We need a servo electric cylinder for the people who build small assembly presses. They buy through our dealers, about 300 a year. They want an electric push rod in place of hydraulics: 350 mm stroke, 10.78 kN rated thrust, 83 mm/s, able to lift 1,000 kg, run from the 1 kW, 220 V three-phase servo drives already in their cabinets. Reckon on 2 million pressings at full force over the last 40 mm. It should come back to the same depth within 0.05 mm, and the tool shouldn't wander more than 0.5 mm to either side at full reach. The controller has to know the force at the tool itself, plus home and both ends of travel, all through one 8-pole M12 socket. If the power fails, the load must stay where it is.

Presses stand side by side, so from the rod's centre line you have 55 mm on one side and 125 mm on the other, not counting plugs. Front to back is easier. Retracted, it can be 780 mm long at most, tool face included, and 20 kg is the limit for two people fitting it. The rod may point up, down or sideways. Frames have a 60 H7 bore, four M8 on 50 x 100 mm (ISO 15552 MF1, size 63) and a 6 mm dowel on the long axis, 50 mm from the centre. Tools fit ISO 9409-1-25-4-M4. It's indoors, dry but dusty, and must be greased without taking it off the press.

Try to keep it under 2,000 euros to build. We have our own lathes, mills, saws and assembly benches. Nearby we can get castings, sheet metal, plating, mouldings, extrusions, grinding, gears, rubber and circuit boards, and the usual catalogue houses deliver.

---

**What 1 kW has to do**

At 10.78 kN and 83 mm/s the rod delivers 0.9 kW, so a 1 kW motor leaves about a tenth for losses. That rules out a trapezoidal screw, which would lose more than half. It has to be a ball screw.

A 1 kW motor at 3,000 rpm gives 3.18 N m. With a 5 mm lead and 3:1 reduction, the screw turns at 1,000 rpm and the rod runs at 83.3 mm/s. The loss-free thrust is 2π x 9.54 / 0.005 = 11.99 kN. I assume efficiencies of 97 % for the gearbox, 98 % for belt and bearings and 95 % for the screw, which leaves 10.8 kN. The drive is limited to 150 %, so everything in the load path must also stand 16.2 kN.

Two million pressings over 40 mm are 16 million loaded turns. The nut therefore needs a dynamic rating of 10.78 x 16^(1/3) = 27 kN; I take a 20 x 5 screw with a 30 kN nut. Its core is 17.1 mm. With 368 mm between shoulder and nut at full reach, it buckles at 64 kN even if both ends are taken as pinned.

**Where the motor goes**

In line, the motor and gearbox add 213 mm to the 642 mm that stands above the mounting plate. That makes 855 mm before any coupling, against 780 allowed. So the drive folds back beside the barrel. On the 125 mm side the belt housing would reach 136 mm from the rod, so it goes in the front-to-back direction, 85 mm from the screw.

A 3:1 belt would save the gearbox. But 20 teeth is as small as I want round a keyed 14 mm shaft, and the 60-tooth wheel is then 95 mm across. With belt, 4 mm clearance and 4 mm walls the housing reaches 57 mm from the axis, and I have 55. I keep a 3:1 planetary gearbox and a 1:1 belt, HTD 5M, 25 wide, on two stock 38-tooth pulleys. The pull at rated torque is 9.54 / 0.0302 = 316 N. The gearbox slides 2 mm each way in slots, and an M5 jack screw in the bearing block tensions the belt.

**The path of the thrust**

Pressing pushes the screw down into its bearings. One 7302 B angular-contact bearing would last about 9 million turns at full thrust, too few. Two in tandem last 40 million, and a third, facing the other way, takes the pull. The set sits on a 6 mm floor in the bearing block: 10,780 / (π x 42 x 6) = 14 MPa in shear.

From there the barrel hangs in tension from the front plate. Its section is about 2,200 mm², so the stress is 5 MPa. Steel would do too, but would add nearly 6 kg to a unit I estimate at 16 to 18 kg, and break the limit. The barrel is 6063 aluminium, 75 mm square with a 62 mm bore. The front plate is 15 mm thick and bends between the barrel's screws and the frame's, 21 mm apart: 5,390 x 21 / 1,800 = 63 MPa, or 94 at the peak. 6061-T6 yields at about 275 MPa and bears millions of swings of about ±97; here they are ±31, or ±63 with a notch factor of 2 at the holes.

The rod is a C45 tube, 36 mm outside and 29 inside, ground and chromed. Its most loaded spot is the end face under the head, where 153 mm² carries 70 MPa, or 106 at the peak. Tightening to 60 N m adds some 14 kN, so at most 200 MPa; C45 yields above 300.

**Keeping the rod straight and unturned**

The rod runs in a 37 mm bronze bush, and the piston on two PTFE bands in the honed bore. At full reach the guides span 127 mm and the tool stands 448 mm beyond them. Play of 0.04 mm at the band and 0.02 at the bush gives 0.23 mm each way at the tool, or about 0.3 with the bore at the top of H8.

The nut tries to turn the rod with 9 N m. A splined rod would resist it but is hard to wipe clean, so the rod stays round and a bronze key on the piston runs in a slot in the barrel. The slot is 425 mm long and must be covered.

**Measuring force at a moving tool**

A load cell under the screw's bearings would need no moving cable, but it would also read the friction of bush, bands and wiper. The force at the tool is what counts, so a 20 kN cell sits on the rod's head. Its 2.2 mm lead runs down a channel in a liner inside the rod, past the screw, and out through the guide key. From there a 3.5 mm cable runs in an energy chain of radius 28, eight cable diameters. The chain's bend runs in a folded trough, which guides it whichever way the rod points. The trough also carries a junction board, which takes the three magnetic switches and the cell to one M12 socket. A sheet cover closes over all this and the slot, and reaches 111 mm from the axis.

**Making 300 a year**

The barrel justifies an extrusion die: flutes, switch slots and the cores of the M8 holes come with the section. The ends, the key's slot, the switches' entry, the bore and the small holes are then machined. For the housing, plates and block, casting patterns don't pay, so they are milled from 6061. Their fits are arranged so that the bores and faces that must agree are cut in one set-up or located from one another. Most round pieces are turned from bar or tube. Cover, trough and cable arm are laser-cut and folded. The 2,000 euros leave no room for developing special drives or sensors, so motor, gearbox, screw, bearings, pulleys, chain and load cell are bought.

**Putting it together and keeping it running**

1. The bearings go into the block, followed by retainer, spacer and rear buffer. The spacer is wider than the buffer's bore, so it goes first.
2. Nut, piston, liner and rod are built up on the screw. The screw's journal passes through the bearings, and the lock nut is tightened from below.
3. The barrel slides over and is bolted on, then the front plate with bush and wiper.
4. The cell's lead goes down the rod; key, arm, head, load cell and tool boss follow.
5. Mounting plate, gearbox, pulleys and belt go on next. The belt is tensioned before its housing closes.
6. Motor, switches, trough and cover come last.

With the rod fully in, the nut's nipple lies behind a plugged port in the barrel. A second nipple, in the front plate's edge, feeds the bush. The screw's bearings are greased for life.

**Check against the brief**

- **Stroke and speed:** met, 350 mm with 3 mm more to each buffer, and 83.3 mm/s.
- **Thrust and 1,000 kg lift:** to be tested. The calculated thrust has under 1 % in hand, which friction of key, guides and wiper can use up; the motor then needs more torque. A 72 mm motor frame is small for 1 kW, and its supplier must confirm the continuous torque.
- **Life:** the nut works out at 2.7 million pressings and the tandem bearings at 5 million. A load that hangs from the rod rests on the single third bearing, which lasts about 9 million turns at full thrust and 12.6 million under 1,000 kg, enough for 90,000 such lifts over the whole stroke and back. The buyers must say if they need more, which takes a larger bearing. Belt, gearbox and sliding guides are to be tested.
- **Repeatability of 0.05 mm:** to be tested. The C5 screw and preloaded bearings serve it, but at full reach full thrust shortens the screw by 10,780 x 368 / (230 x 210,000) = 0.08 mm, and 10 K of warming lengthens it by 0.04. How the controller corrects for both is still to be worked out.
- **Sideways play:** missed with the bore at the top of H8, even new and without side load. The front plate's pilot can sit 0.063 mm off the barrel's centre, which makes 0.31 + 0.063 x 448 / 127 = 0.53 mm against 0.5. The pilot needs a closer fit.
- **Room:** met without the screw's brake, 695 mm retracted, 48 mm on one side and 111 on the other; to be checked with it.
- **Mass:** 16 to 18 kg by estimate without the screw's brake, to be weighed with it.
- **Holding without power:** missed as long as a broken belt can drop the load. The motor's brake is still to be tested, and must hold at least 9,810 x 0.005 / 2π / 3 = 2.6 N m. It sits on the motor's side of the belt, so a broken belt releases the load; anyone working under a raised tool must prop it. Before release the screw itself must therefore get a power-off brake that holds the load's 9,810 x 0.005 / 2π = 7.8 N m, within the 85 mm of length and the 2 kg still in hand. The model still lacks this brake. That brake is open while the motor drives, so the prop is still needed. To be worked out are a size with a margin over 7.8 N m that stays inside the 55 mm on the narrow side, how the screw's lower end, which carries the pulley's washer, reaches it through the floor of the belt housing, its fixing and dust cover, and a 24 V supply that fails together with the motor brake's.
- **Frame, tool and signal connections:** met, with a 60 h7 collar, four M8 holes on 50 x 100 mm, a 6 mm dowel hole 50 mm out, four M4 on a 25 mm circle and one 8-pole M12 socket.
- **Customers' drives and force reading:** to be tested. The motor's encoder must suit each drive, and the load cell needs calibrating.
- **Any attitude:** to be tested. The bearings take thrust both ways, but with the rod in, about 80 mm of the chain lies outside the trough, which must be lengthened if the chain sags.
- **Greasing in place:** met, at the two points above.
- **Dust:** to be tested. The cover has open corner seams and suits dry dust only.
- **Cost:** not costed, which must be done before release, and the screw's brake adds to it. Stock pulleys, parts cut from stock, folded sheet and a single die serve it.

design.py (build123d, millimetres) builds the pieces and their assembly, and ends with product, the parts list, where each made piece names the folder of its shop programs. Its other words: bodies: what moves as one, the first standing still; joins: how the copies of a body hold; joints: a tree, each at 0 in the pose drawn; stops: copies that meet at the end of a range; couples: gears, screws, belts and cables; cables: drawn only; order: each copy with the way it comes from, and how far; show: about six seconds of the product at work; stands: false if it is held, hung or bolted down; mounted: what a wall, door or bench holds; part_of: the larger machine; in_place: wound, tied or threaded where it sits; carries: the load of its use; yearly: how many are made in a year; spec: the ratings, loads, sizes and flows of such a product; drives: what moves each axis; tools: tool points with their payload; unit: two parts of one bought reducer or screw. Part 1 of 3:

FILE: design.py
"""Fold-back servo electric cylinder: 1 kW servo motor, 3:1 planetary gearbox, toothed belt, 20 x 5 ball screw, 350 mm stroke."""

import math

from build123d import *


# Drive
STROKE, OVERRUN, ROD_OUT = 350, 3, 36  # the stroke and the run to each buffer
LEAD, GEAR_RATIO, MOTOR_RPM, THRUST = 5, 3, 3000, 10780
CENTRES = 85

# Fasteners: ISO coarse pitch, clearance hole, cap head (diameter, socket), counterbore (diameter, depth)
PITCH = {3: 0.5, 4: 0.7, 5: 0.8, 6: 1.0, 8: 1.25}
CORE = {3: 2.5, 4: 3.3, 5: 4.2, 6: 5.0, 8: 6.8}
CLEAR = {3: 3.4, 4: 4.5, 5: 5.5, 6: 6.6, 8: 9.0}
CAP_HEAD = {3: (5.5, 2.5), 4: (7, 3), 5: (8.5, 4), 6: (10, 5), 8: (13, 6)}
COUNTERBORE = {4: (7.5, 4.5), 6: (11, 6.5), 8: (14, 8.5)}
TAP_ROOM = 3  # pitches of drilled hole under a thread
WASHER_T = 1
DOWEL_D, DOWEL_L, DOWEL_SEAT, DOWEL_ROOM = 4, 10, 5, 6
LEAD_IN = 0.5

# Belt housing and mounting plate
BASE_W, BASE_FRONT, BASE_BACK, BASE_CORNER = 96, -136, 46, 1
HOUSING_H, PLATE_T = 41, 12
POCKET_W, POCKET_FRONT, POCKET_BACK, POCKET_R, HOUSING_FLOOR = 72, -124, 37, 16, 4
HOUSING_SCREWS = [(x, y) for x in (-42, 42) for y in (-129, -45, 39)]  # M4
HOUSING_SINK, HOUSING_THREAD = 7, 7.5
HOUSING_DOWELS, HOUSING_DOWEL_D = [(-42, -110), (42, 20)], 4.1  # tight in the plate, a slip fit in the housing
TENSION_TRAVEL, PILOT_SLOT_W = 2, 50.1  # the gearbox's travel each way and the slot for its pilot
SQUARE_NUT_W, SQUARE_NUT_T, NUT_POCKET_DEPTH, NUT_POCKET_R = 8, 4, 5, 2.1  # DIN 557 M5, sliding in pockets under the slots
JACK_Z, JACK_THREAD, JACK_L, JACK_HEAD = 9, 10, 20, 3.5  # an M5 bolt in the bearing block pushes the gearbox away
PLATE_TOP = HOUSING_H + PLATE_T
NUT_POCKET_W, NUT_POCKET_L = SQUARE_NUT_W + 0.2, SQUARE_NUT_W + 2 * (TENSION_TRAVEL + NUT_POCKET_R)

# Barrel
BARREL_W, BARREL_L, BARREL_R, BARREL_BORE = 75, 500, 8, 62
FLUTE_AT, FLUTE_W, FLUTE_DEPTH = 19, 10, 1.2
TIE_AT, TIE_THREAD = 29, 24  # four M8 at each end
TIES = [(x, y) for x in (-TIE_AT, TIE_AT) for y in (-TIE_AT, TIE_AT)]
BARREL_DOWELS, BARREL_DOWEL_D = [(-31.5, 19), (19, -31.5)], 4.1  # clock block and front plate
TSLOT_AT, TSLOT_MOUTH, TSLOT_W, TSLOT_DEPTH, TSLOT_LIP = 13, 5, 6.4, 5, 1.5  # T-slot for ISO 15552 cylinder switches
ENTRY_AT, ENTRY_L, ENTRY_W, ENTRY_DEPTH = 220, 34, 7, 2  # where the switches drop into their slot
HONE_STOCK, PILOT_D = 0.2, BARREL_BORE - 0.08  # the bore is extruded small and honed to H8
BORE_LEAD_IN = 1  # closes the split wear bands as the barrel slides over them
PORT_D, PORT_PITCH, PORT_THREAD = 10, 1, 6  # plugged port over the ball nut's nipple, with the rod fully in
FACE = BARREL_W / 2

# Bearing block, with a matched set of 7302 B: the upper two, in tandem, take the pressing force and the lowest the pull
BLOCK_H, BLOCK_FLOOR, BLOCK_BORE = 33, 6, 35  # the bore passes the lock nut's socket spanner
SPIGOT_D, SPIGOT_H, SPIGOT_PLAY = 56, 14, 0.04  # its wall and floor carry the thrust and the retainer's clamping force
BEARING_BORE, BEARING_D, BEARING_W, BEARINGS = 15, 42, 13, 3
BLOCK_SCREWS, BLOCK_THREAD = [(x, y) for x in (-16, 16) for y in (-31, 31)], 16.5  # M6
BLOCK_DOWEL, BLOCK_DOWEL_D = (31, 14), 4.1  # tight in the block, a slip fit in the plate, which the spigot centres
RETAINER_T, RETAINER_BOSS_D, RETAINER_H, RETAINER_BORE, RETAINER_RELIEF = 8, 37, 10, 25, 34
RETAINER_PCD, RETAINER_SCREWS, RETAINER_CLOCK, RETAINER_THREAD = 52, 6, 15, 10  # M4
CLAMP_GAP = 1  # under the retainer's flange, so that its nose bears on the outer rings of the narrowest matched set of ISO 492
SPACER_D, SPACER_T = 24, 5
LOCK_NUT_D, LOCK_NUT_T = 25, 7
REAR_BUFFER, REAR_BUFFER_T, FRONT_BUFFER_T = (36, 23), 8, 6  # polyurethane, 90 Shore A; the nut's screws leave the rear one 4 mm to give
BARREL_Z = PLATE_TOP + BLOCK_H
BEARING_Z = PLATE_TOP - SPIGOT_H + BLOCK_FLOOR
RETAINER_NOSE = BARREL_Z - BEARING_Z - BEARINGS * BEARING_W

# Front plate
FRONT_W, FRONT_L, FRONT_T, FRONT_CORNER = 76, 120, 15, 1
MOUNT_HOLES = [(x, y) for x in (-25, 25) for y in (-50, 50)]  # for M8, as flange ISO 15552 MF1, size 63
COLLAR_D, COLLAR_H, COLLAR_PLAY = 60, 5, 0.03  # 60 h7 centres the cylinder in its press frame
FRAME_DOWEL, FRAME_DOWEL_D, FRAME_DOWEL_DEPTH = (0, -50), 6, 9  # clocks it there
FRONT_PILOT_H, FRONT_BOSS_D, FRONT_BOSS_H, FRONT_LIP_D = 6, 54, 26, 38
BUSH_D, BUSH_L, BUSH_PRESS, BUSH_CLOSE = 44, 37, 0.08, 0.04  # the bore is turned wide by what pressing closes it
FEED_Z, FEED_THREAD, FEED_D = 7, 7, 2.5  # an M6 nipple in the rear edge greases the bush
GREASE_GROOVE_W, GREASE_GROOVE_DEPTH, STORE_GROOVE_AT = 3, 0.8, 12
WIPER_D, WIPER_H, WIPER_LIP = 45, 7, 3  # wiper 36 x 45 x 7/10
FRONT_Z = BARREL_Z + BARREL_L
COLLAR_TOP = FRONT_T + COLLAR_H
FEED_GROOVE_AT = FRONT_BOSS_H + FEED_Z

# Ball screw with a DIN 69051 flanged nut
SCREW_D, SCREW_L, RACE_PCD, RACE_R, RACE_START = 20, 446, 20.7, 1.8, 8
SEAT_D, SEAT_TOP, SHAFT_END = 12, 37, 16
TIP_D, TIP_L, TIP_BUSH_L, TIP_BUSH_PLAY = 10, 19, 15, 0.15
NUT_D, NUT_L, NUT_FLANGE_D, NUT_FLANGE_T, NUT_FLATS, NUT_PCD, NUT_THREAD = 36, 61, 58, 10, 44, 47, 12
NUT_CLOCK, LUBE_FLAT, LUBE_THREAD = 22.5, 27, 7  # the nut is turned so that its M6 lubrication port looks to the rear
NUT_ANGLES = [NUT_CLOCK + a for a in (45, 90, 135, 225, 270, 315)]
SHOULDER_Z = BEARING_Z + BEARINGS * BEARING_W + SPACER_T
NUT_HOME = BARREL_Z + RETAINER_H + REAR_BUFFER_T + OVERRUN
PORT_AT = NUT_HOME + NUT_FLANGE_T / 2 - BARREL_Z

# Piston and guide key
PISTON_D, PISTON_L, PISTON_NUT_DEPTH, PISTON_BORE = 61, 84, 52, 22
LINER_SEAT, ROD_SEAT, ROD_PILOT, PISTON_RELIEF = 58, 62, 8, 3
BAND_AT, BAND_W, BAND_T, BAND_PLAY, BORE_PLAY = (3, 73), 5.6, 1.5, 0.1, 0.08
KEY_W, KEY_L, KEY_AT, KEY_FLOOR, KEY_TOP, KEY_PLAY = 10, 55, 41.5, 26.5, 47, 0.12
KEY_SCREWS, KEY_CABLE_AT, KEY_CABLE_D, CELL_LEAD_D, GROMMET_L = (24, 38), 56, 4, 2.2, 12
WINDOW_W, WINDOW_L, WINDOW_AT = 6, 14, 58
MAGNET_D, MAGNET_T, MAGNET_AT, MAGNET_FLOOR, MAGNET_POCKET_W, MAGNET_POCKET_L = 6, 3, 52, 21, 3.2, 9.4  # its poles lie along the barrel
SLOT_SPARE = 7  # past each buffer, so that the key never meets the slot's end
BAND_GROOVE_D = BARREL_BORE - BORE_PLAY - 2 * BAND_T
PISTON_HOME = NUT_HOME + NUT_FLANGE_T
PISTON_Z = PISTON_HOME + ROD_OUT
SLOT_L = KEY_L + STROKE + 2 * (OVERRUN + SLOT_SPARE)
SLOT_AT = PISTON_HOME + KEY_AT + STROKE / 2 - BARREL_Z

# Rod and head
ROD_D, ROD_PLAY, ROD_L = 36, 0.08, 474  # the chrome brings it to 36 f7
ROD_BORE, LINER_D, LINER_WALL = 29, 28, 3
CHANNEL_W, CHANNEL_FLOOR = 3.2, 11.8  # a groove along liner and nose, which the rod closes to a straight channel for the load cell's lead
FINE_PITCH, ROD_THREAD_D, ROD_THREAD_L, ROD_STEP = 1.5, 35, 14.5, 17  # M35 x 1.5
STUB_D, STUB_L, STUB_RELIEF, STUB_THREAD, STUB_ROOM = 32, 16, 3, 18, 21  # M32 x 1.5
STUB_PILOT_D, STUB_END, PILOT_PLAY = 30, 25, 0.04  # centres the head in the rod
ROD_HOOK_D, ROD_HOOK_AT, HEAD_HOOK_D, HEAD_HOOK_DEPTH, HEAD_HOOK_ANGLE = 4, 32, 5, 5, 112.5  # for hook spanners DIN 1810 B, at the rear
NOSE_D, NOSE_L, NOSE_PLUG, NOSE_PLAY, NOSE_BORE, NOSE_FLOOR = 28.7, 22, 6, 1, 24, 2
HEAD_BORE = 14  # takes the load cell's plug
HEAD_D, HEAD_T, CELL_H, BOSS_D, BOSS_H = 56, 12, 19, 31.5, 11
CELL_PILOT_D, CELL_PILOT_H, CELL_PCD, CELL_SCREWS, CELL_HUB_D, CELL_THREAD = 36, 2, 46, 8, 28, 15.5
BOSS_PILOT_D, BOSS_PILOT_H, BOSS_FLOOR, BOSS_SCREW_L, BOSS_SCREW_HEAD = 18, 3, 2, 16, 5  # the boss turns on its pilot until a low-head M8 clamps it
TOOL_RECESS_D, TOOL_RECESS_H, TOOL_PCD, TOOL_PIN_DEPTH = 16, 4, 25, 6  # tool face ISO 9409-1-25-4-M4, its pin hole set toward the cover
LINER_L = ROD_L + ROD_SEAT - LINER_SEAT - STUB_END - NOSE_PLAY - NOSE_L
ROD_Z = PISTON_Z + ROD_SEAT
HEAD_Z = ROD_Z + ROD_L
NOSE_Z = PISTON_Z + LINER_SEAT + LINER_L

# HTD 5M belt and stock pulleys, with the tooth form of ISO 13050
BELT_PITCH, BELT_W, BELT_BACK, PITCH_LINE, FLANK_ANGLE = 5, 25, 1.7, 0.57, 6
BELT_TOOTH_H, BELT_TOOTH_R, BELT_ROOT_R = 2.06, 1.49, 0.43
GROOVE_DEPTH, GROOVE_R, TIP_R = 2.2, 1.6, 0.48
PULLEY_TEETH, PULLEY_W, PULLEY_Z = 38, 27, 10
PULLEY_HUB_D, PULLEY_RECESS_D, PULLEY_RECESS_H = 28, 22, 5.5
RIM_D, RIM_T = 64, 1.5
END_WASHER_D, END_WASHER_T = 21, 4
KEYS = {12: (4, 18, 2.5, 1.8), 16: (5, 22, 3, 2.3)}  # DIN 6885 by shaft: width, length, depth in shaft, depth in hub
SHAFT_KEY_Z = {shaft_d: SHAFT_END + 2 + key[1] / 2 for shaft_d, key in KEYS.items()}
PULLEY_D = PULLEY_TEETH * BELT_PITCH / math.pi - 2 * PITCH_LINE

# Planetary gearbox
GEARBOX_W, GEARBOX_H, GEARBOX_FLANGE_T, GEARBOX_FLAT, GEARBOX_PCD = 62, 37, 9, 20, 70
ADAPTER_H, ADAPTER_NECK, ADAPTER_CONE, ADAPTER_LUG_D, CLAMP_X, CLAMP_Z = 44, 8, 12, 8.5, -12, 60
KEY_WAY_D = 6  # a straight key passes down through the adapter to each flange screw
GEARBOX_PILOT_D, GEARBOX_PILOT_H, OUTPUT_D, OUTPUT_SHOULDER = 50, 5, 16, 7
MODULE, SUN_TEETH, PLANET_TEETH, GEAR_Z, GEAR_W, PLANET_PIN_D = 0.7, 36, 18, 14, 12, 5
OUTPUT_BEARING, CARRIER_BEARING = (20, 42, 12), (35, 47, 7)  # a 6004 and a 6807, one at each end of the planet carrier, take the belt's pull
GEAR_ROOM_D, OUTPUT_BEARING_Z, CARRIER_BEARING_Z = 53, -3, GEARBOX_H - CARRIER_BEARING[2]
PLANET_ANGLES = (90, 210, 330)
ORBIT = MODULE * (SUN_TEETH + PLANET_TEETH) / 2
GEARBOX_SCREWS = [(x * GEARBOX_PCD / math.sqrt(8), y * GEARBOX_PCD / math.sqrt(8)) for x in (-1, 1) for y in (-1, 1)]

# Servo motor with the 72 mm flange: pilot 60, bolt circle 85, shaft 14 x 30
MOTOR_W, MOTOR_FLANGE_T, MOTOR_BODY_L, MOTOR_REAR_L, MOTOR_FLAT, MOTOR_PCD = 72, 7, 78, 22, 24.5, 85
CAP_W, CAP_H, CAP_R, CAP_SCREW_AT = 57, 32, 20, 22.5
POWER_Z, POWER_W, POWER_BOX, POWER_SHELL_D = 58, 35, 18, 23
SIGNAL_Z, SIGNAL_W, SIGNAL_BOX, SIGNAL_SHELL_D = 16, 28, 7, 21
MOTOR_PILOT_D, MOTOR_PILOT_H, MOTOR_SHAFT_D, MOTOR_SHAFT_L = 60, 3, 14, 30
STATOR_D, STATOR_BORE, STATOR_Z, STATOR_L, STATOR_SLOTS, COIL_END = 66, 43, 13, 56, 12, 5  # 3.18 N m is 20 kPa of shear in this air gap
BRAKE_D, BRAKE_L, BRAKE_BORE, REAR_BEARING_Z, ENCODER_D, ENCODER_H = 62, 18, 35, 90, 40, 22  # the rear bearing lies inside the brake
EARTH_AT, LEADS_Z = (-11, POWER_Z - 9), POWER_Z + 12
MOTOR_SCREWS = [(x * MOTOR_PCD / math.sqrt(8), y * MOTOR_PCD / math.sqrt(8)) for x in (-1, 1) for y in (-1, 1)]
MOTOR_Z = PLATE_TOP + GEARBOX_H + ADAPTER_H
CAP_Z = MOTOR_Z + MOTOR_BODY_L + MOTOR_REAR_L

# Side cover and what it carries
COVER_W, COVER_L, COVER_DEPTH, COVER_T, COVER_MID, COVER_GAP = 90, 526, 73, 1.2, 322, 0.5
COVER_SCREWS, COVER_SCREW_X, COVER_HOLE, COVER_SEAM = (-225, -75, 75, 225), 43.5, 4, 0.5
RAIL_W, RAIL_H, RAIL_T, RAIL_L = 25, 12, 3, 520
RAIL_SCREWS, RAIL_SCREW_Y, RAIL_THREAD = (-180, -60, 60, 180), 22.5, 7.5  # M3
SOCKET_X, SOCKET_Z, SOCKET_HOLE = 87, 330, 16.4  # M12 panel socket with an M16 neck
SHEET_T = 1.5
ARM_W, ARM_TOP, ARM_SHELF, ARM_REACH, ARM_SOCKET_X, ARM_HOLE = 16, 44, 12, 21, 60, 8.3
CHAIN_R, CHAIN_PITCH, CHAIN_LINKS, CHAIN_W, CHAIN_H, CHAIN_WALL, LOOP_D = 28, 17, 18, 21, 10, 1.5, 3.5  # the energy chain bends its cable to 8 diameters
CHAIN_END_L, LUG_T, LUG_REACH, LUG_AT, LUG_SCREWS, CHAIN_PLAY = 24, 3, 17, 13, (-6, -18), 1  # M3
CARRIER_W, CARRIER_FOOT, CARRIER_Z, CARRIER_L, ACCESS_D = 73, 18.5, 240, 330, 8
PASS_AT, PASS_HOLE, PASS_BORE, PASS_RIM_D, PASS_RIM_T = (25, 290), 8, 5, 12, 1.5  # grommet for the chain's cable
BOARD_W, BOARD_L, BOARD_T, BOARD_Z, BOARD_HOLE, BOARD_EDGE, BOARD_R = 56, 80, 1.6, 440, 3.2, 4, 2
STANDOFF_D, STANDOFF_L = 4.2, 10
HEADER_PITCH, HEADER_DEPTH, HEADER_H, PLUG_OUT = 2, 7.6, 4.8, 2  # JST PH, side entry
HEADERS = {"low limit": (3, -15, -1), "home": (3, -5, -1), "socket": (8, 10, -1), "high limit": (3, -15, 1), "load cell": (5, -3, 1)}  # poles, place, edge
SWITCH_L, SWITCH_SCREW_AT, HOME_AT, LIMIT_PAST, SWITCH_REACH = 24, 8, 35, 1.5, 4  # a switch trips when the magnet comes within its reach
CLIP_W, CLIP_D, CLIP_BORE, CLIP_REACH, CLIP_T, CLIP_AT = 10, 7, 5, 8.5, 1.5, (14, 250)
COVER_X = FACE + COVER_GAP + COVER_DEPTH
RAIL_Y = COVER_W / 2 - COVER_T
END_SCREWS, LOW_SCREWS, MIDDLE_SCREWS, HIGH_SCREWS = ([(y, COVER_MID + z) for y in (-RAIL_SCREW_Y, RAIL_SCREW_Y)] for z in RAIL_SCREWS)
CARRIER_SCREWS = LOW_SCREWS + HIGH_SCREWS
CHAIN_X = KEY_TOP + SHEET_T + CHAIN_PLAY + CHAIN_W / 2
WEB_X = CHAIN_X + CHAIN_W / 2 + CHAIN_PLAY
ANCHOR_Z = PISTON_HOME + ARM_TOP + STROKE / 2
BEND_Z = (CHAIN_LINKS * CHAIN_PITCH - math.pi * CHAIN_R + ANCHOR_Z + PISTON_Z + ARM_TOP) / 2
ARM_WING = CHAIN_R + CHAIN_H / 2
ARM_SCREWS = [(LUG_AT - CHAIN_R, ARM_TOP + z) for z in LUG_SCREWS]
ANCHOR_SCREWS = [(CHAIN_R - LUG_AT, ANCHOR_Z + z) for z in LUG_SCREWS]
BOARD_X = WEB_X + STANDOFF_L
BOARD_HOLES = [(x * (BOARD_W / 2 - BOARD_EDGE), y * (BOARD_L / 2 - BOARD_EDGE)) for x in (-1, 1) for y in (-1, 1)]
SWITCH_Z = [PISTON_HOME + MAGNET_AT + at for at in (-LIMIT_PAST - SWITCH_REACH, HOME_AT, STROKE + LIMIT_PAST + SWITCH_REACH)]

UP = (Align.CENTER, Align.CENTER, Align.MIN)


def polar(radius, angle):
    return radius * math.cos(math.radians(angle)), radius * math.sin(math.radians(angle))


def bolt_circle(pcd, count, start=0):
    return [polar(pcd / 2, start + 360 * k / count) for k in range(count)]


def chamfered(profile):
    """Corners (diameter, z) of a turned outline; a third number breaks that corner at 45 degrees."""
    points = []
    for k, (d, z, *size) in enumerate(profile):
        if not size:
            points.append((d, z))
            continue
        for other in (profile[k - 1], profile[(k + 1) % len(profile)]):
            share = size[0] / math.hypot((other[0] - d) / 2, other[1] - z)
            points.append((d + (other[0] - d) * share, z + (other[1] - z) * share))
    return list(dict.fromkeys(points))


def half_section(profile):
    with BuildSketch(Plane.XZ) as section:
        with BuildLine():
            Polyline([(d / 2, z) for d, z in chamfered(profile)], close=True)
        make_face()
    return section.sketch


def ring_profile(outside, inside, z0, z1, *edge):
    return [(inside, z0, *edge), (outside, z0, *edge), (outside, z1, *edge), (inside, z1, *edge)]


def ring(*sizes):
    return half_section(ring_profile(*sizes))


def holes(points, d, start, depth, plane=Plane.XY):
    """Holes from the level start, depth along the plane's normal."""
    with Locations(*[plane.location * Pos(x, y, start + depth / 2) for x, y in points]):
        Cylinder(d / 2, abs(depth), mode=Mode.SUBTRACT)


def tapped_holes(points, size, start, depth, plane=Plane.XY):
    holes(points, size, start, depth, plane)
    holes(points, CORE[size], start, depth + math.copysign(TAP_ROOM * PITCH[size], depth), plane)


def sunk_holes(points, size, start, depth):
    """Clearance holes with a counterbore for a cap head."""
    holes(points, CLEAR[size], start, depth)
    holes(points, COUNTERBORE[size][0], start, math.copysign(COUNTERBORE[size][1], depth))


def lead_in(d, z, way, y=0, size=LEAD_IN):
    """Chamfer on the mouth of a bore that runs from z up (1) or down (-1)."""
    wide, narrow = d / 2 + size, d / 2 - size
    with Locations((0, y, z + way * size)):
        Cone(*(wide, narrow)[::way], 2 * size, mode=Mode.SUBTRACT)


def base_outline():
    with BuildSketch() as outline:
        with Locations((0, (BASE_FRONT + BASE_BACK) / 2)):
            Rectangle(BASE_W, BASE_BACK - BASE_FRONT)
        chamfer(outline.vertices(), BASE_CORNER)
    return outline.sketch


def fluted_square(width, flat, radius, z):
    """A square whose corners are notched back to flat, for the screws of its flange."""
    with BuildSketch(Plane.XY.offset(z)) as square:
        Rectangle(width, width)
        with GridLocations(2 * flat + width, 2 * flat + width, 2, 2):
            RectangleRounded(width, width, radius, mode=Mode.SUBTRACT)
        fillet([v for v in square.vertices() if max(abs(v.X), abs(v.Y)) > width / 2 - 0.01], 1)
    return square.sketch


def gear_outline(teeth, z, tip=1, root=1.25, backlash=0.06, turn=0):
    """Involute teeth of 20 degrees, each flank one arc."""
    pitch_r, angle = MODULE * teeth / 2, math.radians(20)
    base_r = pitch_r * math.cos(angle)
    radii = (pitch_r - root * MODULE, pitch_r, pitch_r + tip * MODULE)
    rolled = [math.acos(min(base_r / r, 1)) for r in radii]
    halves = [math.degrees((math.pi * MODULE / 2 - backlash) / (2 * pitch_r) + math.tan(angle) - angle - math.tan(a) + a) for a in rolled]
    edges = []
    for k in range(teeth):
        middle = turn + 360 * k / teeth
        rising = [(*polar(r, middle - h), z) for r, h in zip(radii, halves)]
        falling = [(*polar(r, middle + h), z) for r, h in zip(radii, halves)][::-1]
        following = (*polar(radii[0], middle + 360 / teeth - halves[0]), z)
        edges += [Edge.make_three_point_arc(*rising), Edge.make_line(rising[-1], falling[0]), Edge.make_three_point_arc(*falling), Edge.make_line(falling[-1], following)]
    return Face(Wire(edges))


def key_seat(shaft_d, z):
    width, length, depth, _ = KEYS[shaft_d]
    with BuildSketch(Plane.YZ.offset(shaft_d / 2 - depth)) as seat:
        with Locations((0, z)):
            SlotOverall(length, width, rotation=90)
    return seat.sketch


def bent_angle(plane, corner, first, second, t):
    """Section of a right-angle bend of inside radius t: its outer corner, and the signed lengths of its legs."""
    (u, v), du, dv = corner, math.copysign(t, first), math.copysign(t, second)
    with BuildSketch(plane) as section:
        with BuildLine():
            Polyline((u, v), (u + first, v), (u + first, v + dv), (u + du, v + dv), (u + du, v + second), (u, v + second), close=True)
        make_face()
        for (x, y), radius in (((u, v), 2 * t), ((u + du, v + dv), t)):
            fillet(section.vertices().sort_by_distance((x, y, 0))[0], radius)
    return section.sketch


# ---------------------------------------------------------------- frame

def make_belt_housing():
    with BuildPart() as housing:
        extrude(base_outline(), HOUSING_H)
        with BuildSketch(Plane.XY.offset(HOUSING_FLOOR)):
            with Locations((0, (POCKET_FRONT + POCKET_BACK) / 2)):
                RectangleRounded(POCKET_W, POCKET_BACK - POCKET_FRONT, POCKET_R)
        extrude(amount=HOUSING_H, mode=Mode.SUBTRACT)
        holes(HOUSING_SCREWS, CLEAR[4], 0, HOUSING_H)
        holes(HOUSING_SCREWS, COUNTERBORE[4][0], 0, HOUSING_SINK)
        holes(HOUSING_DOWELS, HOUSING_DOWEL_D, HOUSING_H, -DOWEL_ROOM)
    return housing.part


def make_mounting_plate():
    with BuildPart() as plate:
        extrude(base_outline(), PLATE_T)
        holes([(0, 0)], SPIGOT_D, 0, PLATE_T)
        lead_in(SPIGOT_D, PLATE_T, -1)
        sunk_holes(BLOCK_SCREWS, 6, 0, PLATE_T)
        # The gearbox slides in slots to tension the belt
        slots = [(x, y - CENTRES) for x, y in GEARBOX_SCREWS]
        for places, width in (([(0, -CENTRES)], PILOT_SLOT_W), (slots, CLEAR[5])):
            with BuildSketch():
                with Locations(*places):
                    SlotCenterToCenter(2 * TENSION_TRAVEL, width, rotation=90)
            extrude(amount=PLATE_T, mode=Mode.SUBTRACT)
        with BuildSketch():
            with Locations(*slots):
                RectangleRounded(NUT_POCKET_W, NUT_POCKET_L, NUT_POCKET_R)
        extrude(amount=NUT_POCKET_DEPTH, mode=Mode.SUBTRACT)
        tapped_holes(HOUSING_SCREWS, 4, 0, HOUSING_THREAD)
        holes(HOUSING_DOWELS, DOWEL_D, 0, DOWEL_SEAT)
        holes([BLOCK_DOWEL], BLOCK_DOWEL_D, PLATE_T, -DOWEL_ROOM)
    return plate.part


def make_bearing_block():
    with BuildPart() as block:
        with BuildSketch():
            RectangleRounded(BARREL_W, BARREL_W, BARREL_R)
        extrude(amount=BLOCK_H)
        spigot = SPIGOT_D - SPIGOT_PLAY
        revolve(half_section([(0, 0), (spigot, 0), (spigot, -SPIGOT_H, LEAD_IN), (0, -SPIGOT_H)]))
        holes([(0, 0)], BLOCK_BORE, BLOCK_H, -BLOCK_H - SPIGOT_H)
        holes([(0, 0)], BEARING_D, BLOCK_H, BEARING_Z - BARREL_Z)
        lead_in(BEARING_D, BLOCK_H, -1)
        sunk_holes(TIES, 8, 0, BLOCK_H)
        tapped_holes(BLOCK_SCREWS, 6, 0, BLOCK_THREAD)
        tapped_holes(bolt_circle(RETAINER_PCD, RETAINER_SCREWS, RETAINER_CLOCK), 4, BLOCK_H, -RETAINER_THREAD)
        tapped_holes([(0, JACK_Z)], 5, FACE, -JACK_THREAD, Plane.XZ)
        holes([BLOCK_DOWEL], DOWEL_D, 0, DOWEL_SEAT)
        holes(BARREL_DOWELS, DOWEL_D, BLOCK_H, -DOWEL_SEAT)
    return block.part


def retainer_profile():
    nose = BEARING_D - 0.05
    return [(RETAINER_RELIEF, -RETAINER_NOSE), (nose, -RETAINER_NOSE, LEAD_IN), (nose, CLAMP_GAP), (PILOT_D, CLAMP_GAP), (PILOT_D, RETAINER_T, LEAD_IN),
            (RETAINER_BOSS_D, RETAINER_T), (RETAINER_BOSS_D, RETAINER_H), (RETAINER_BORE, RETAINER_H), (RETAINER_BORE, 0), (RETAINER_RELIEF, 0)]


def make_bearing_retainer():
    """Clamps the outer rings, leads the barrel onto its dowels and carries the rear buffer."""
    with BuildPart() as retainer:
        revolve(half_section(retainer_profile()))
        sunk_holes(bolt_circle(RETAINER_PCD, RETAINER_SCREWS, RETAINER_CLOCK), 4, RETAINER_T, -RETAINER_T)
    return retainer.part


def barrel_section(bore=BARREL_BORE):
    with BuildSketch() as section:
        RectangleRounded(BARREL_W, BARREL_W, BARREL_R)
        Circle(bore / 2, mode=Mode.SUBTRACT)
        with Locations(*TIES):
            Circle(CORE[8] / 2, mode=Mode.SUBTRACT)
        with Locations(*[Rot(0, 0, side) * Pos(x, FACE) for side in (0, 90, 180) for x in (-FLUTE_AT, FLUTE_AT)]):
            Trapezoid(FLUTE_W, FLUTE_DEPTH, 45, rotation=180, align=(Align.CENTER, Align.MIN), mode=Mode.SUBTRACT)
        with Locations((FACE, -TSLOT_AT), (FACE, TSLOT_AT)):
            Rectangle(2 * TSLOT_LIP, TSLOT_MOUTH, mode=Mode.SUBTRACT)
            with Locations((-(TSLOT_DEPTH + TSLOT_LIP) / 2, 0)):
                RectangleRounded(TSLOT_DEPTH - TSLOT_LIP, TSLOT_W, 0.4, mode=Mode.SUBTRACT)
    return section.sketch


def rail_holes():
    return [(y, COVER_MID + z - BARREL_Z) for y in (-RAIL_SCREW_Y, RAIL_SCREW_Y) for z in RAIL_SCREWS]


def make_barrel():
    with BuildPart() as barrel:
        extrude(barrel_section(), BARREL_L)
        # The slot in which the guide key runs
        with BuildSketch(Plane.YZ):
            with Locations((0, SLOT_AT)):
                SlotOverall(SLOT_L, KEY_W, rotation=90)
        extrude(amount=FACE, mode=Mode.SUBTRACT)
        with BuildSketch(Plane.YZ.offset(FACE)):
            with Locations((TSLOT_AT, ENTRY_AT)):
                SlotOverall(ENTRY_L, ENTRY_W, rotation=90)
        extrude(amount=-ENTRY_DEPTH, mode=Mode.SUBTRACT)
        for end, way in ((0, 1), (BARREL_L, -1)):
            holes(TIES, 8, end, way * TIE_THREAD)
            holes(BARREL_DOWELS, BARREL_DOWEL_D, end, way * DOWEL_ROOM)
            lead_in(BARREL_BORE, end, way, size=BORE_LEAD_IN)
        tapped_holes(rail_holes(), 3, FACE, -RAIL_THREAD, Plane.YZ)
        holes([(0, PORT_AT)], PORT_D, 0, -FACE, Plane.XZ)
    return barrel.part


def make_front_plate():
    """The flange by which the cylinder is bolted to its press frame."""
    with BuildPart() as plate:
        with BuildSketch() as outline:
            Rectangle(FRONT_W, FRONT_L)
            chamfer(outline.vertices(), FRONT_CORNER)
        extrude(amount=FRONT_T)
        revolve(half_section([(0, 0), (PILOT_D, 0), (PILOT_D, -FRONT_PILOT_H, LEAD_IN), (FRONT_BOSS_D, -FRONT_PILOT_H), (FRONT_BOSS_D, -FRONT_BOSS_H), (0, -FRONT_BOSS_H)]))
        collar = COLLAR_D - COLLAR_PLAY
        revolve(half_section([(0, FRONT_T), (collar, FRONT_T), (collar, COLLAR_TOP, LEAD_IN), (0, COLLAR_TOP)]))
        holes([(0, 0)], FRONT_LIP_D, COLLAR_TOP, -COLLAR_TOP - FRONT_BOSS_H)
        holes([(0, 0)], BUSH_D, -FRONT_BOSS_H, BUSH_L)
        holes([(0, 0)], WIPER_D, COLLAR_TOP, -WIPER_H)
        lead_in(BUSH_D, -FRONT_BOSS_H, 1)
        lead_in(WIPER_D, COLLAR_TOP, -1)
        sunk_holes(TIES, 8, FRONT_T, -FRONT_T)
        holes(MOUNT_HOLES, CLEAR[8], 0, FRONT_T)
        holes([FRAME_DOWEL], FRAME_DOWEL_D, FRONT_T, -FRAME_DOWEL_DEPTH)
        holes(BARREL_DOWELS, DOWEL_D, 0, DOWEL_SEAT)
        holes([(0, FEED_Z)], 6, -FRONT_L / 2, FEED_THREAD, Plane.XZ)
        holes([(0, FEED_Z)], CORE[6], -FRONT_L / 2, FRONT_L / 2, Plane.XZ)
    return plate.part


def bush_profile():
    return ring_profile(BUSH_D + BUSH_PRESS, ROD_D + BUSH_CLOSE, 0, BUSH_L, LEAD_IN)


def make_rod_bush():
    """Grease passes from the outer groove through two holes to the inner one; the rod carries it on to a second."""
    half, deep = GREASE_GROOVE_W / 2, 2 * GREASE_GROOVE_DEPTH
    with BuildPart() as bush:
        revolve(half_section(bush_profile()))
        revolve(ring(BUSH_D + deep, BUSH_D - deep, FEED_GROOVE_AT - half, FEED_GROOVE_AT + half), mode=Mode.SUBTRACT)
        for z in (FEED_GROOVE_AT, STORE_GROOVE_AT):
            revolve(ring(ROD_D + deep, ROD_D - deep, z - half, z + half), mode=Mode.SUBTRACT)
        holes([(0, FEED_GROOVE_AT)], FEED_D, -BUSH_D, 2 * BUSH_D, Plane.XZ)
    return bush.part


def make_rear_buffer():
    with BuildPart() as buffer:
        revolve(ring(*REAR_BUFFER, 0, REAR_BUFFER_T))
    return buffer.part


def make_front_buffer():
    with BuildPart() as buffer:
        revolve(ring(FRONT_BOSS_D, FRONT_LIP_D, 0, FRONT_BUFFER_T))
    return buffer.part


def make_wiper():
    with BuildPart() as wiper:
        lip, top = ROD_D - ROD_PLAY, WIPER_H + WIPER_LIP
        revolve(half_section([(ROD_D + 2, 0), (WIPER_D, 0), (WIPER_D, WIPER_H), (ROD_D + 5, WIPER_H), (ROD_D + 2, top), (lip, top), (lip, top - 1), (ROD_D + 2, WIPER_H - 2)]))
    return wiper.part


def make_grease_nipple():
    """DIN 71412 A, M6."""
    with BuildPart() as nipple:
        revolve(half_section([(2, -5.5), (6, -5.5, 0.5), (6, 0), (6, 3), (4.6, 4), (4.6, 6), (6.5, 7.5), (4, 10), (2, 10)]))
        with BuildSketch():
            RegularPolygon(3.5, 6, major_radius=False)
            Circle(1, mode=Mode.SUBTRACT)
        extrude(amount=3)
    return nipple.part


def make_nut_nipple():
    """Funnel type DIN 3405 A, M6, for a gun's pointed nozzle."""
    with BuildPart() as nipple:
        extrude(hex_socket(7, 0), 3)
        revolve(half_section([(0, -6), (6, -6, 0.5), (6, 0), (0, 0)]))
        revolve(half_section([(0, -6), (2, -6), (2, 1), (5.5, 3), (0, 3)]), mode=Mode.SUBTRACT)
    return nipple.part


def make_port_plug():
    with BuildPart() as plug:
        revolve(half_section([(0, -PORT_THREAD), (PORT_D, -PORT_THREAD, 0.6), (PORT_D, 0), (14, 0), (14, 3, LEAD_IN), (0, 3)]))
        extrude(hex_socket(5, 3), -5, mode=Mode.SUBTRACT)
    return plug.part


# ---------------------------------------------------------------- screw and its bearings

def make_ball_screw():
    """Its ends are machined to order; the origin is at the bearing shoulder."""
    end, seat = SHAFT_END - SHOULDER_Z, SEAT_TOP - SHOULDER_Z
    groove, tip = SCREW_L + TIP_BUSH_L + 0.1, SCREW_L + TIP_L
    with BuildPart() as race:
        with BuildLine() as turn:
            Helix(LEAD, LEAD, RACE_PCD / 2, center=(0, 0, RACE_START))
        with BuildSketch(Plane.XZ):
            with Locations((RACE_PCD / 2, RACE_START)):
                Circle(RACE_R)
        sweep(path=turn.line, is_frenet=True)
    with BuildPart() as screw:
        revolve(half_section([(0, end), (SEAT_D, end, LEAD_IN), (SEAT_D, seat), (BEARING_BORE, seat, LEAD_IN), (BEARING_BORE, 0), (SCREW_D, 0), (SCREW_D, SCREW_L, LEAD_IN),
                              (TIP_D, SCREW_L), (TIP_D, groove), (8, groove), (8, groove + 1.05), (TIP_D, groove + 1.05), (TIP_D, tip, LEAD_IN), (0, tip)]))
        with Locations(*[Pos(0, 0, k * LEAD) * Rot(0, 0, 90) for k in range((SCREW_L - RACE_START) // LEAD - 1)]):
            add(race.part, mode=Mode.SUBTRACT)
        extrude(key_seat(SEAT_D, SHAFT_KEY_Z[SEAT_D] - SHOULDER_Z), SEAT_D, mode=Mode.SUBTRACT)
        holes([(0, 0)], 5, end, 12)
    return screw.part


def make_ball_nut():
    with BuildPart() as nut:
        with BuildSketch():
            Circle(NUT_FLANGE_D / 2)
            Rectangle(NUT_FLATS, NUT_FLANGE_D, rotation=NUT_CLOCK, mode=Mode.INTERSECT)
            with Locations((0, LUBE_FLAT)):
                Rectangle(NUT_FLANGE_D, NUT_FLANGE_D, align=(Align.CENTER, Align.MIN), mode=Mode.SUBTRACT)
        extrude(amount=NUT_FLANGE_T)
        revolve(half_section([(0, 0), (NUT_D - 0.02, 0), (NUT_D - 0.02, NUT_L, LEAD_IN), (0, NUT_L)]))
        holes([(0, 0)], SCREW_D + 0.06, 0, NUT_L)
        holes([polar(NUT_PCD / 2, a) for a in NUT_ANGLES], CLEAR[6], 0, NUT_FLANGE_T)
        # The lubrication port opens between the wipers
        holes([(0, NUT_FLANGE_T / 2)], 6, -LUBE_FLAT, LUBE_THREAD, Plane.XZ)
        holes([(0, NUT_FLANGE_T / 2)], FEED_D, -LUBE_FLAT, LUBE_FLAT, Plane.XZ)
    return nut.part


def bearing_balls(bore, outside, width, count):
    with Locations((0, 0, width / 2)):
        with PolarLocations((bore + outside) / 4, count):
            Sphere(0.28 * (outside - bore) / 2, rotation=(0, 0, 90))


def make_bearing_inner():
    """Inner ring of a 7302 B, with its balls and cage."""
    mean = (BEARING_BORE + BEARING_D) / 2
    with BuildPart() as inner:
        revolve(ring(SPACER_D, BEARING_BORE, 0, BEARING_W, 0.3))
        bearing_balls(BEARING_BORE, BEARING_D, BEARING_W, 10)
        revolve(ring(mean + 0.5, mean - 0.5, 2, BEARING_W - 2))
    return inner.part


def make_bearing_outer():
    with BuildPart() as outer:
        revolve(ring(BEARING_D, RETAINER_RELIEF - 1, 0, BEARING_W, 0.3))
        with Locations((0, 0, BEARING_W / 2)):
            Torus((BEARING_BORE + BEARING_D) / 4, 0.28 * (BEARING_D - BEARING_BORE) / 2 + 0.03, mode=Mode.SUBTRACT)
    return outer.part


def spacer_profile():
    return ring_profile(SPACER_D, BEARING_BORE + 0.05, 0, SPACER_T, 0.3)


def make_bearing_spacer():
    with BuildPart() as spacer:
        revolve(half_section(spacer_profile()))
    return spacer.part


def make_lock_nut():
    with BuildPart() as nut:
        revolve(ring(LOCK_NUT_D, BEARING_BORE, 0, LOCK_NUT_T, LEAD_IN))
        with PolarLocations(LOCK_NUT_D / 2, 4):
            Box(4, 4, LOCK_NUT_T, align=UP, mode=Mode.SUBTRACT)
    return nut.part


def tip_bush_profile():
    return ring_profile(LINER_D - 2 * LINER_WALL - 2 * TIP_BUSH_PLAY, TIP_D + 0.05, 0, TIP_BUSH_L, LEAD_IN)


def make_tip_bush():
    with BuildPart() as bush:
        revolve(half_section(tip_bush_profile()))
    return bush.part


def make_e_clip():
    with BuildPart() as clip:
        with BuildSketch():
            Circle(8)
            Circle(4, mode=Mode.SUBTRACT)
            Rectangle(10, 6.5, align=(Align.MIN, Align.CENTER), mode=Mode.SUBTRACT)
        extrude(amount=1)
    return clip.part


# ---------------------------------------------------------------- piston, rod and head

def piston_profile():
    relief, pilot = ROD_SEAT + PISTON_RELIEF, PISTON_L - ROD_PILOT
    grooves = [point for z in BAND_AT for point in ((PISTON_D, z), (BAND_GROOVE_D, z), (BAND_GROOVE_D, z + BAND_W + BAND_PLAY), (PISTON_D, z + BAND_W + BAND_PLAY))]
    return [(NUT_D, 0, LEAD_IN), (PISTON_D, 0, LEAD_IN), *grooves, (PISTON_D, PISTON_L, LEAD_IN), (ROD_D, PISTON_L, LEAD_IN), (ROD_D, pilot), (ROD_THREAD_D, pilot), (ROD_THREAD_D, relief),
            (ROD_THREAD_D + 0.4, relief), (ROD_THREAD_D + 0.4, ROD_SEAT), (LINER_D + 0.2, ROD_SEAT), (LINER_D + 0.2, LINER_SEAT), (PISTON_BORE, LINER_SEAT), (PISTON_BORE, PISTON_NUT_DEPTH), (NUT_D, PISTON_NUT_DEPTH)]


def make_piston():
    with BuildPart() as piston:
        revolve(half_section(piston_profile()))
        tapped_holes([polar(NUT_PCD / 2, a) for a in NUT_ANGLES], 6, 0, NUT_THREAD)
        # Seat of the guide key, and the window by which the load cell's lead leaves
        for floor, at, length, width in ((KEY_FLOOR, KEY_AT, KEY_L, KEY_W), (0, WINDOW_AT, WINDOW_L, WINDOW_W)):
            with BuildSketch(Plane.YZ.offset(floor)):
                with Locations((0, at)):
                    SlotOverall(length, width, rotation=90)
            extrude(amount=PISTON_D, mode=Mode.SUBTRACT)
        holes([(0, z) for z in KEY_SCREWS], 4, 0, PISTON_D, Plane.YZ)
        with BuildSketch(Plane.YZ.offset(MAGNET_FLOOR)):
            with Locations((TSLOT_AT, MAGNET_AT)):
                SlotOverall(MAGNET_POCKET_L, MAGNET_POCKET_W)
        extrude(amount=PISTON_D, mode=Mode.SUBTRACT)
    return piston.part


def make_wear_band():
    with BuildPart() as band:
        revolve(ring(BARREL_BORE - BORE_PLAY, BAND_GROOVE_D, 0, BAND_W), revolution_arc=357)
    return band.part


def make_guide_key():
    """Lies along its x axis; z points out of the barrel."""
    with BuildPart() as key:
        with BuildSketch():
            SlotOverall(KEY_L - KEY_PLAY, KEY_W - KEY_PLAY)
        extrude(amount=KEY_TOP - KEY_FLOOR)
        holes([(z - KEY_AT, 0) for z in KEY_SCREWS], CLEAR[4], 0, KEY_TOP - KEY_FLOOR)
        holes([(KEY_CABLE_AT - KEY_AT, 0)], KEY_CABLE_D, 0, KEY_TOP - KEY_FLOOR)
    return key.part


def make_magnet():
    with BuildPart() as magnet:
        Cylinder(MAGNET_D / 2, MAGNET_T, align=UP)
    return magnet.part


def rod_profile():
    outside, core, seat = ROD_D - ROD_PLAY, STUB_D - FINE_PITCH, ROD_L - STUB_END - NOSE_PLAY
    return [(ROD_BORE, 0, 0.3), (ROD_THREAD_D, 0, 1), (ROD_THREAD_D, ROD_STEP), (outside, ROD_STEP + LEAD_IN), (outside, ROD_L, LEAD_IN), (STUB_D, ROD_L),
            (STUB_D, ROD_L - STUB_THREAD), (core, ROD_L - STUB_THREAD), (core, ROD_L - STUB_ROOM), (STUB_PILOT_D, ROD_L - STUB_ROOM - 0.3), (STUB_PILOT_D, seat), (ROD_BORE, seat)]


def make_rod():
    with BuildPart() as rod:
        revolve(half_section(rod_profile()))
        holes([(0, ROD_L - ROD_HOOK_AT)], ROD_HOOK_D, 0, -ROD_D, Plane.XZ)
    return rod.part


def lead_channel(length):
    with Locations((CHANNEL_FLOOR, 0, 0)):
        Box(ROD_D, CHANNEL_W, length, align=(Align.MIN, Align.CENTER, Align.MIN), mode=Mode.SUBTRACT)


def make_rod_liner():
    """Guides the screw's tip, and leads the load cell's lead down past the screw."""
    with BuildPart() as liner:
        revolve(ring(LINER_D, LINER_D - 2 * LINER_WALL, 0, LINER_L))
        lead_channel(LINER_L)
    return liner.part


def nose_profile():
    plug = LINER_D - 2 * LINER_WALL - 0.3
    return [(0, -NOSE_PLUG), (plug, -NOSE_PLUG, LEAD_IN), (plug, 0), (NOSE_D, 0), (NOSE_D, NOSE_L, LEAD_IN), (NOSE_BORE, NOSE_L, LEAD_IN), (NOSE_BORE, NOSE_FLOOR), (0, NOSE_FLOOR)]


def make_liner_nose():
    """An open cup that centres the liner in the rod, holds the lead's spare turn and is the mouth of its channel."""
    with BuildPart() as nose:
        revolve(half_section(nose_profile()))
        lead_channel(NOSE_L)
    return nose.part


def head_profile():
    neck, end, pilot, top = STUB_D - 1.6 * FINE_PITCH, STUB_PILOT_D - PILOT_PLAY, CELL_PILOT_D - PILOT_PLAY, HEAD_T + CELL_PILOT_H
    return [(HEAD_BORE, -STUB_END, LEAD_IN), (end, -STUB_END, LEAD_IN), (end, -STUB_L), (STUB_D, 1 - STUB_L), (STUB_D, -STUB_RELIEF), (neck, -STUB_RELIEF), (neck, 0),
            (HEAD_D, 0, LEAD_IN), (HEAD_D, HEAD_T, LEAD_IN), (pilot, HEAD_T), (pilot, top, LEAD_IN), (HEAD_BORE, top)]


def make_head_flange():
    with BuildPart() as flange:
        revolve(half_section(head_profile()))
        holes(bolt_circle(CELL_PCD, CELL_SCREWS), 4, 0, HEAD_T)
        holes([(0, HEAD_T / 2)], HEAD_HOOK_D, HEAD_D / 2, -HEAD_HOOK_DEPTH, Plane.YZ.rotated((0, 0, HEAD_HOOK_ANGLE)))
    return flange.part


def make_load_cell():
    """Its M8 socket points down into the head flange."""
    rim, recess = CELL_H - 1, CELL_PILOT_H + 1
    with BuildPart() as cell:
        revolve(half_section([(0, -6), (8, -6), (8, 0), (HEAD_BORE - 1, 0), (HEAD_BORE - 1, recess), (CELL_PILOT_D, recess), (CELL_PILOT_D, 0), (HEAD_D, 0, LEAD_IN), (HEAD_D, rim, LEAD_IN),
                              (CELL_PILOT_D, rim), (CELL_PILOT_D, rim - 2), (CELL_HUB_D, rim - 2), (CELL_HUB_D, CELL_H), (0, CELL_H)]))
        holes([(0, 0)], BOSS_PILOT_D, CELL_H, -BOSS_PILOT_H - LEAD_IN)
        holes([(0, 0)], 8, CELL_H, -CELL_THREAD)
        sunk_holes(bolt_circle(CELL_PCD, CELL_SCREWS), 4, rim, -rim)
    return cell.part


def boss_profile():
    pilot, rim, step, head = BOSS_PILOT_D - PILOT_PLAY, BOSS_D - PILOT_PLAY, BOSS_H - TOOL_RECESS_H, COUNTERBORE[8][0]
    return [(CLEAR[8], -BOSS_PILOT_H), (pilot, -BOSS_PILOT_H, LEAD_IN), (pilot, 0), (rim, 0, LEAD_IN), (rim, BOSS_H, LEAD_IN),
            (TOOL_RECESS_D, BOSS_H, LEAD_IN), (TOOL_RECESS_D, step), (head, step), (head, BOSS_FLOOR), (CLEAR[8], BOSS_FLOOR)]


def make_tool_boss():
    with BuildPart() as boss:
        revolve(half_section(boss_profile()))
        holes(bolt_circle(TOOL_PCD, 4, 45), 4, 0, BOSS_H)
        holes([(TOOL_PCD / 2, 0)], DOWEL_D, BOSS_H, -TOOL_PIN_DEPTH)
    return boss.part


# ---------------------------------------------------------------- belt drive

def htd_tooth(height, radius):
    """A belt's tooth or a pulley's groove: it stands on x = 0 and points to -x, with a round crown and flared flanks."""
    x, y = polar(radius, 90 + FLANK_ANGLE)
    x += radius - height
    wide = y + (1 - x) * math.tan(math.radians(FLANK_ANGLE))
    with BuildSketch() as tooth:
        with BuildLine():
            ThreePointArc((x, -y), (-height, 0), (x, y))
            Polyline((x, y), (1, wide), (1, -wide), (x, -y))
        make_face()
    return tooth.sketch


def pulley(bore, top, flanged):
    """The origin is under the teeth."""
    width, _, _, depth = KEYS[bore]
    groove = htd_tooth(GROOVE_DEPTH, GROOVE_R)
    with BuildPart() as wheel:
        with BuildSketch() as teeth:
            Circle(PULLEY_D / 2)
            with PolarLocations(PULLEY_D / 2, PULLEY_TEETH):
                add(groove, mode=Mode.SUBTRACT)
            fillet([v for v in teeth.vertices() if math.hypot(v.X, v.Y) > PULLEY_D / 2 - 0.01], TIP_R)
        extrude(amount=PULLEY_W)
        if flanged:
            for z in (-RIM_T, PULLEY_W):
                revolve(ring(RIM_D, bore, z, z + RIM_T, 0.3))
            revolve(half_section([(0, PULLEY_W), (PULLEY_HUB_D, PULLEY_W), (PULLEY_HUB_D, top, LEAD_IN), (0, top)]))
        holes([(0, 0)], bore, 0, top)
        holes([(0, 0)], PULLEY_RECESS_D, PULLEY_RECESS_H, -PULLEY_RECESS_H - RIM_T)
        lead_in(bore, top, -1)
        Box(bore / 2 + depth, width, top, align=(Align.MIN, Align.CENTER, Align.MIN), mode=Mode.SUBTRACT)
    return wheel.part


def make_screw_pulley():
    return pulley(SEAT_D, SEAT_TOP - PULLEY_Z, False)


def make_drive_pulley():
    return pulley(OUTPUT_D, PLATE_TOP - OUTPUT_SHOULDER - PULLEY_Z, True)


def make_end_washer():
    with BuildPart() as washer:
        revolve(ring(END_WASHER_D, CLEAR[5], 0, END_WASHER_T))
    return washer.part


def make_shaft_key(shaft_d):
    width, length, _, _ = KEYS[shaft_d]
    with BuildPart() as key:
        with BuildSketch(Plane.YZ):
            SlotOverall(length, width, rotation=90)
        extrude(amount=width)
    return key.part

def make_belt():
    tooth, out = htd_tooth(BELT_TOOTH_H, BELT_TOOTH_R), Pos(PULLEY_D / 2, 0)
    wraps = [Pos(0, -CENTRES * (k > PULLEY_TEETH / 2)) * Rot(0, 0, 360 * k / PULLEY_TEETH) * out for k in range(PULLEY_TEETH)]
    runs = [Pos(0, -BELT_PITCH * k) * Rot(0, 0, side) * out for side in (0, 180) for k in range(1, CENTRES // BELT_PITCH + 1)]
    with BuildSketch() as inside:
        with Locations((0, -CENTRES / 2)):
            SlotCenterToCenter(CENTRES, PULLEY_D, rotation=90)
        with Locations(*wraps, *runs):
            add(tooth, mode=Mode.SUBTRACT)
        fillet([v for v in inside.vertices() if math.hypot(v.X, max(v.Y, -CENTRES - v.Y, 0)) > PULLEY_D / 2 - 0.01], BELT_ROOT_R)
    with BuildPart() as belt:
        with BuildSketch():
            with Locations((0, -CENTRES / 2)):
                SlotCenterToCenter(CENTRES, PULLEY_D + 2 * BELT_BACK, rotation=90)
            add(inside.sketch, mode=Mode.SUBTRACT)
        extrude(amount=BELT_W)
    return belt.part


# ---------------------------------------------------------------- planetary gearbox, the origin on its output flange

def make_sealed_bearing(bore, outside, width):
    with BuildPart() as bearing:
        wall = (outside - bore) / 4
        revolve(half_section([(bore, 0), (bore + wall, 0), (bore + wall, 0.5), (outside - wall, 0.5), (outside - wall, 0), (outside, 0), (outside, width), (outside - wall, width),
                              (outside - wall, width - 0.5), (bore + wall, width - 0.5), (bore + wall, width), (bore, width)]))
    return bearing.part


def make_gearbox_housing():
    seat, low, high = OUTPUT_BEARING[1], OUTPUT_BEARING_Z, OUTPUT_BEARING_Z + OUTPUT_BEARING[2]
    with BuildPart() as housing:
        with BuildSketch():
            RectangleRounded(GEARBOX_W, GEARBOX_W, 6)
        extrude(amount=GEARBOX_FLANGE_T)
        extrude(fluted_square(GEARBOX_W, GEARBOX_FLAT, 5, GEARBOX_FLANGE_T), GEARBOX_H - GEARBOX_FLANGE_T)
        revolve(half_section([(0, 0), (GEARBOX_PILOT_D, 0), (GEARBOX_PILOT_D, -GEARBOX_PILOT_H, LEAD_IN), (0, -GEARBOX_PILOT_H)]))
        revolve(half_section([(0, -GEARBOX_PILOT_H), (23.1, -GEARBOX_PILOT_H), (23.1, low), (seat, low), (seat, high), (GEAR_ROOM_D, high), (GEAR_ROOM_D, GEAR_Z), (0, GEAR_Z)]), mode=Mode.SUBTRACT)
        ring_teeth = SUN_TEETH + 2 * PLANET_TEETH
        extrude(gear_outline(ring_teeth, GEAR_Z, 1.25, 0.8, -0.06, 180 / ring_teeth), GEAR_W, dir=(0, 0, 1), mode=Mode.SUBTRACT)
        holes([(0, 0)], GEAR_ROOM_D, GEAR_Z + GEAR_W, GEARBOX_H)
        holes(GEARBOX_SCREWS, CLEAR[5], 0, GEARBOX_FLANGE_T)
    return housing.part


def make_gearbox_adapter():
    cone, top = GEARBOX_H + ADAPTER_NECK, GEARBOX_H + ADAPTER_H
    with BuildPart() as adapter:
        with BuildSketch(Plane.XY.offset(cone)) as square:
            Rectangle(MOTOR_W, MOTOR_W)
            chamfer(square.vertices(), 2)
        extrude(amount=top - cone)
        revolve(half_section([(0, cone), (GEARBOX_W, cone), (1.5 * MOTOR_W, cone + ADAPTER_CONE), (1.5 * MOTOR_W, top), (0, top)]), mode=Mode.INTERSECT)
        extrude(fluted_square(GEARBOX_W, GEARBOX_FLAT - 1, 5, GEARBOX_H), ADAPTER_NECK + ADAPTER_CONE)
        with Locations(*[(x, y, GEARBOX_H) for x, y in GEARBOX_SCREWS]):
            Cylinder(ADAPTER_LUG_D / 2, ADAPTER_NECK + ADAPTER_CONE, align=UP)
        holes(GEARBOX_SCREWS, KEY_WAY_D, GEARBOX_H, ADAPTER_H)
        revolve(ring(GEAR_ROOM_D, CARRIER_BEARING[1], CARRIER_BEARING_Z, GEARBOX_H))
        revolve(half_section([(0, GEARBOX_H), (44, GEARBOX_H), (44, 40), (26, 40), (26, 41), (30, 41), (30, 49), (44, 49), (44, top - 4), (MOTOR_PILOT_D, top - 4), (MOTOR_PILOT_D, top, LEAD_IN),
                              (MOTOR_PILOT_D + 2, top), (MOTOR_PILOT_D + 2, top + 1), (0, top + 1)]), mode=Mode.SUBTRACT)
        holes(MOTOR_SCREWS, 5, top, -12)
        holes([(CLAMP_X, CLAMP_Z)], 8, 0, MOTOR_W, Plane.XZ)
    return adapter.part


def make_gearbox_output():
    """Planet carrier and output shaft."""
    end, top = SHAFT_END - PLATE_TOP, GEAR_Z + GEAR_W + 0.2
    journal, low, high = OUTPUT_BEARING[0] - 0.04, OUTPUT_BEARING_Z - 0.05, OUTPUT_BEARING_Z + OUTPUT_BEARING[2] + 0.05
    hub, shoulder = CARRIER_BEARING[0] - 0.04, CARRIER_BEARING_Z - 0.05
    with BuildPart() as carrier:
        revolve(half_section([(0, end), (OUTPUT_D, end, LEAD_IN), (OUTPUT_D, -OUTPUT_SHOULDER), (23, -OUTPUT_SHOULDER), (23, low), (journal, low), (journal, high), (24, high),
                              (24, GEAR_Z - 4), (47, GEAR_Z - 4), (47, GEAR_Z - 0.2), (0, GEAR_Z - 0.2)]))
        with Locations(*[(*polar(ORBIT, a), GEAR_Z - 1) for a in PLANET_ANGLES]):
            Cylinder(PLANET_PIN_D / 2 - 0.02, GEAR_W + 2, align=UP)
        with Locations(*[(*polar(ORBIT, a + 60), GEAR_Z - 1) for a in PLANET_ANGLES]):
            Cylinder(4, GEAR_W + 2, align=UP)
        revolve(half_section([(28, top), (47, top), (47, top + 3), (38, top + 3), (38, shoulder), (hub, shoulder), (hub, GEARBOX_H), (28, GEARBOX_H)]))
        extrude(key_seat(OUTPUT_D, SHAFT_KEY_Z[OUTPUT_D] - PLATE_TOP), OUTPUT_D, mode=Mode.SUBTRACT)
        holes([(0, 0)], 5, end, 12)
    return carrier.part


def make_planet():
    with BuildPart() as planet:
        extrude(gear_outline(PLANET_TEETH, 0, turn=180 / PLANET_TEETH), GEAR_W, dir=(0, 0, 1))
        holes([(0, 0)], PLANET_PIN_D, 0, GEAR_W)
    return planet.part


def make_sun_shaft():
    """Sun gear with the slit hub that clamps the motor's shaft."""
    top, floor = CLAMP_Z + 14, CLAMP_Z - 10
    with BuildPart() as sun:
        extrude(gear_outline(SUN_TEETH, GEAR_Z), GEAR_W, dir=(0, 0, 1))
        revolve(half_section([(0, GEAR_Z + GEAR_W), (16.96, GEAR_Z + GEAR_W), (16.96, 48.05), (20, 48.05), (20, CLAMP_Z - 6), (36, CLAMP_Z - 6), (36, CLAMP_Z + 6), (20, CLAMP_Z + 6), (20, top),
                              (MOTOR_SHAFT_D, top, LEAD_IN), (MOTOR_SHAFT_D, floor), (0, floor)]))
        with Locations((0, 0, floor + 2)):
            Box(20, 1.2, top - floor, align=(Align.MAX, Align.CENTER, Align.MIN), mode=Mode.SUBTRACT)
        clamp = [(CLAMP_X, CLAMP_Z)]
        holes(clamp, 4, 0, -20, Plane.XZ)
        holes(clamp, CLEAR[4], 0, 20, Plane.XZ)
        holes(clamp, COUNTERBORE[4][0], 6, 20, Plane.XZ)
    return sun.part
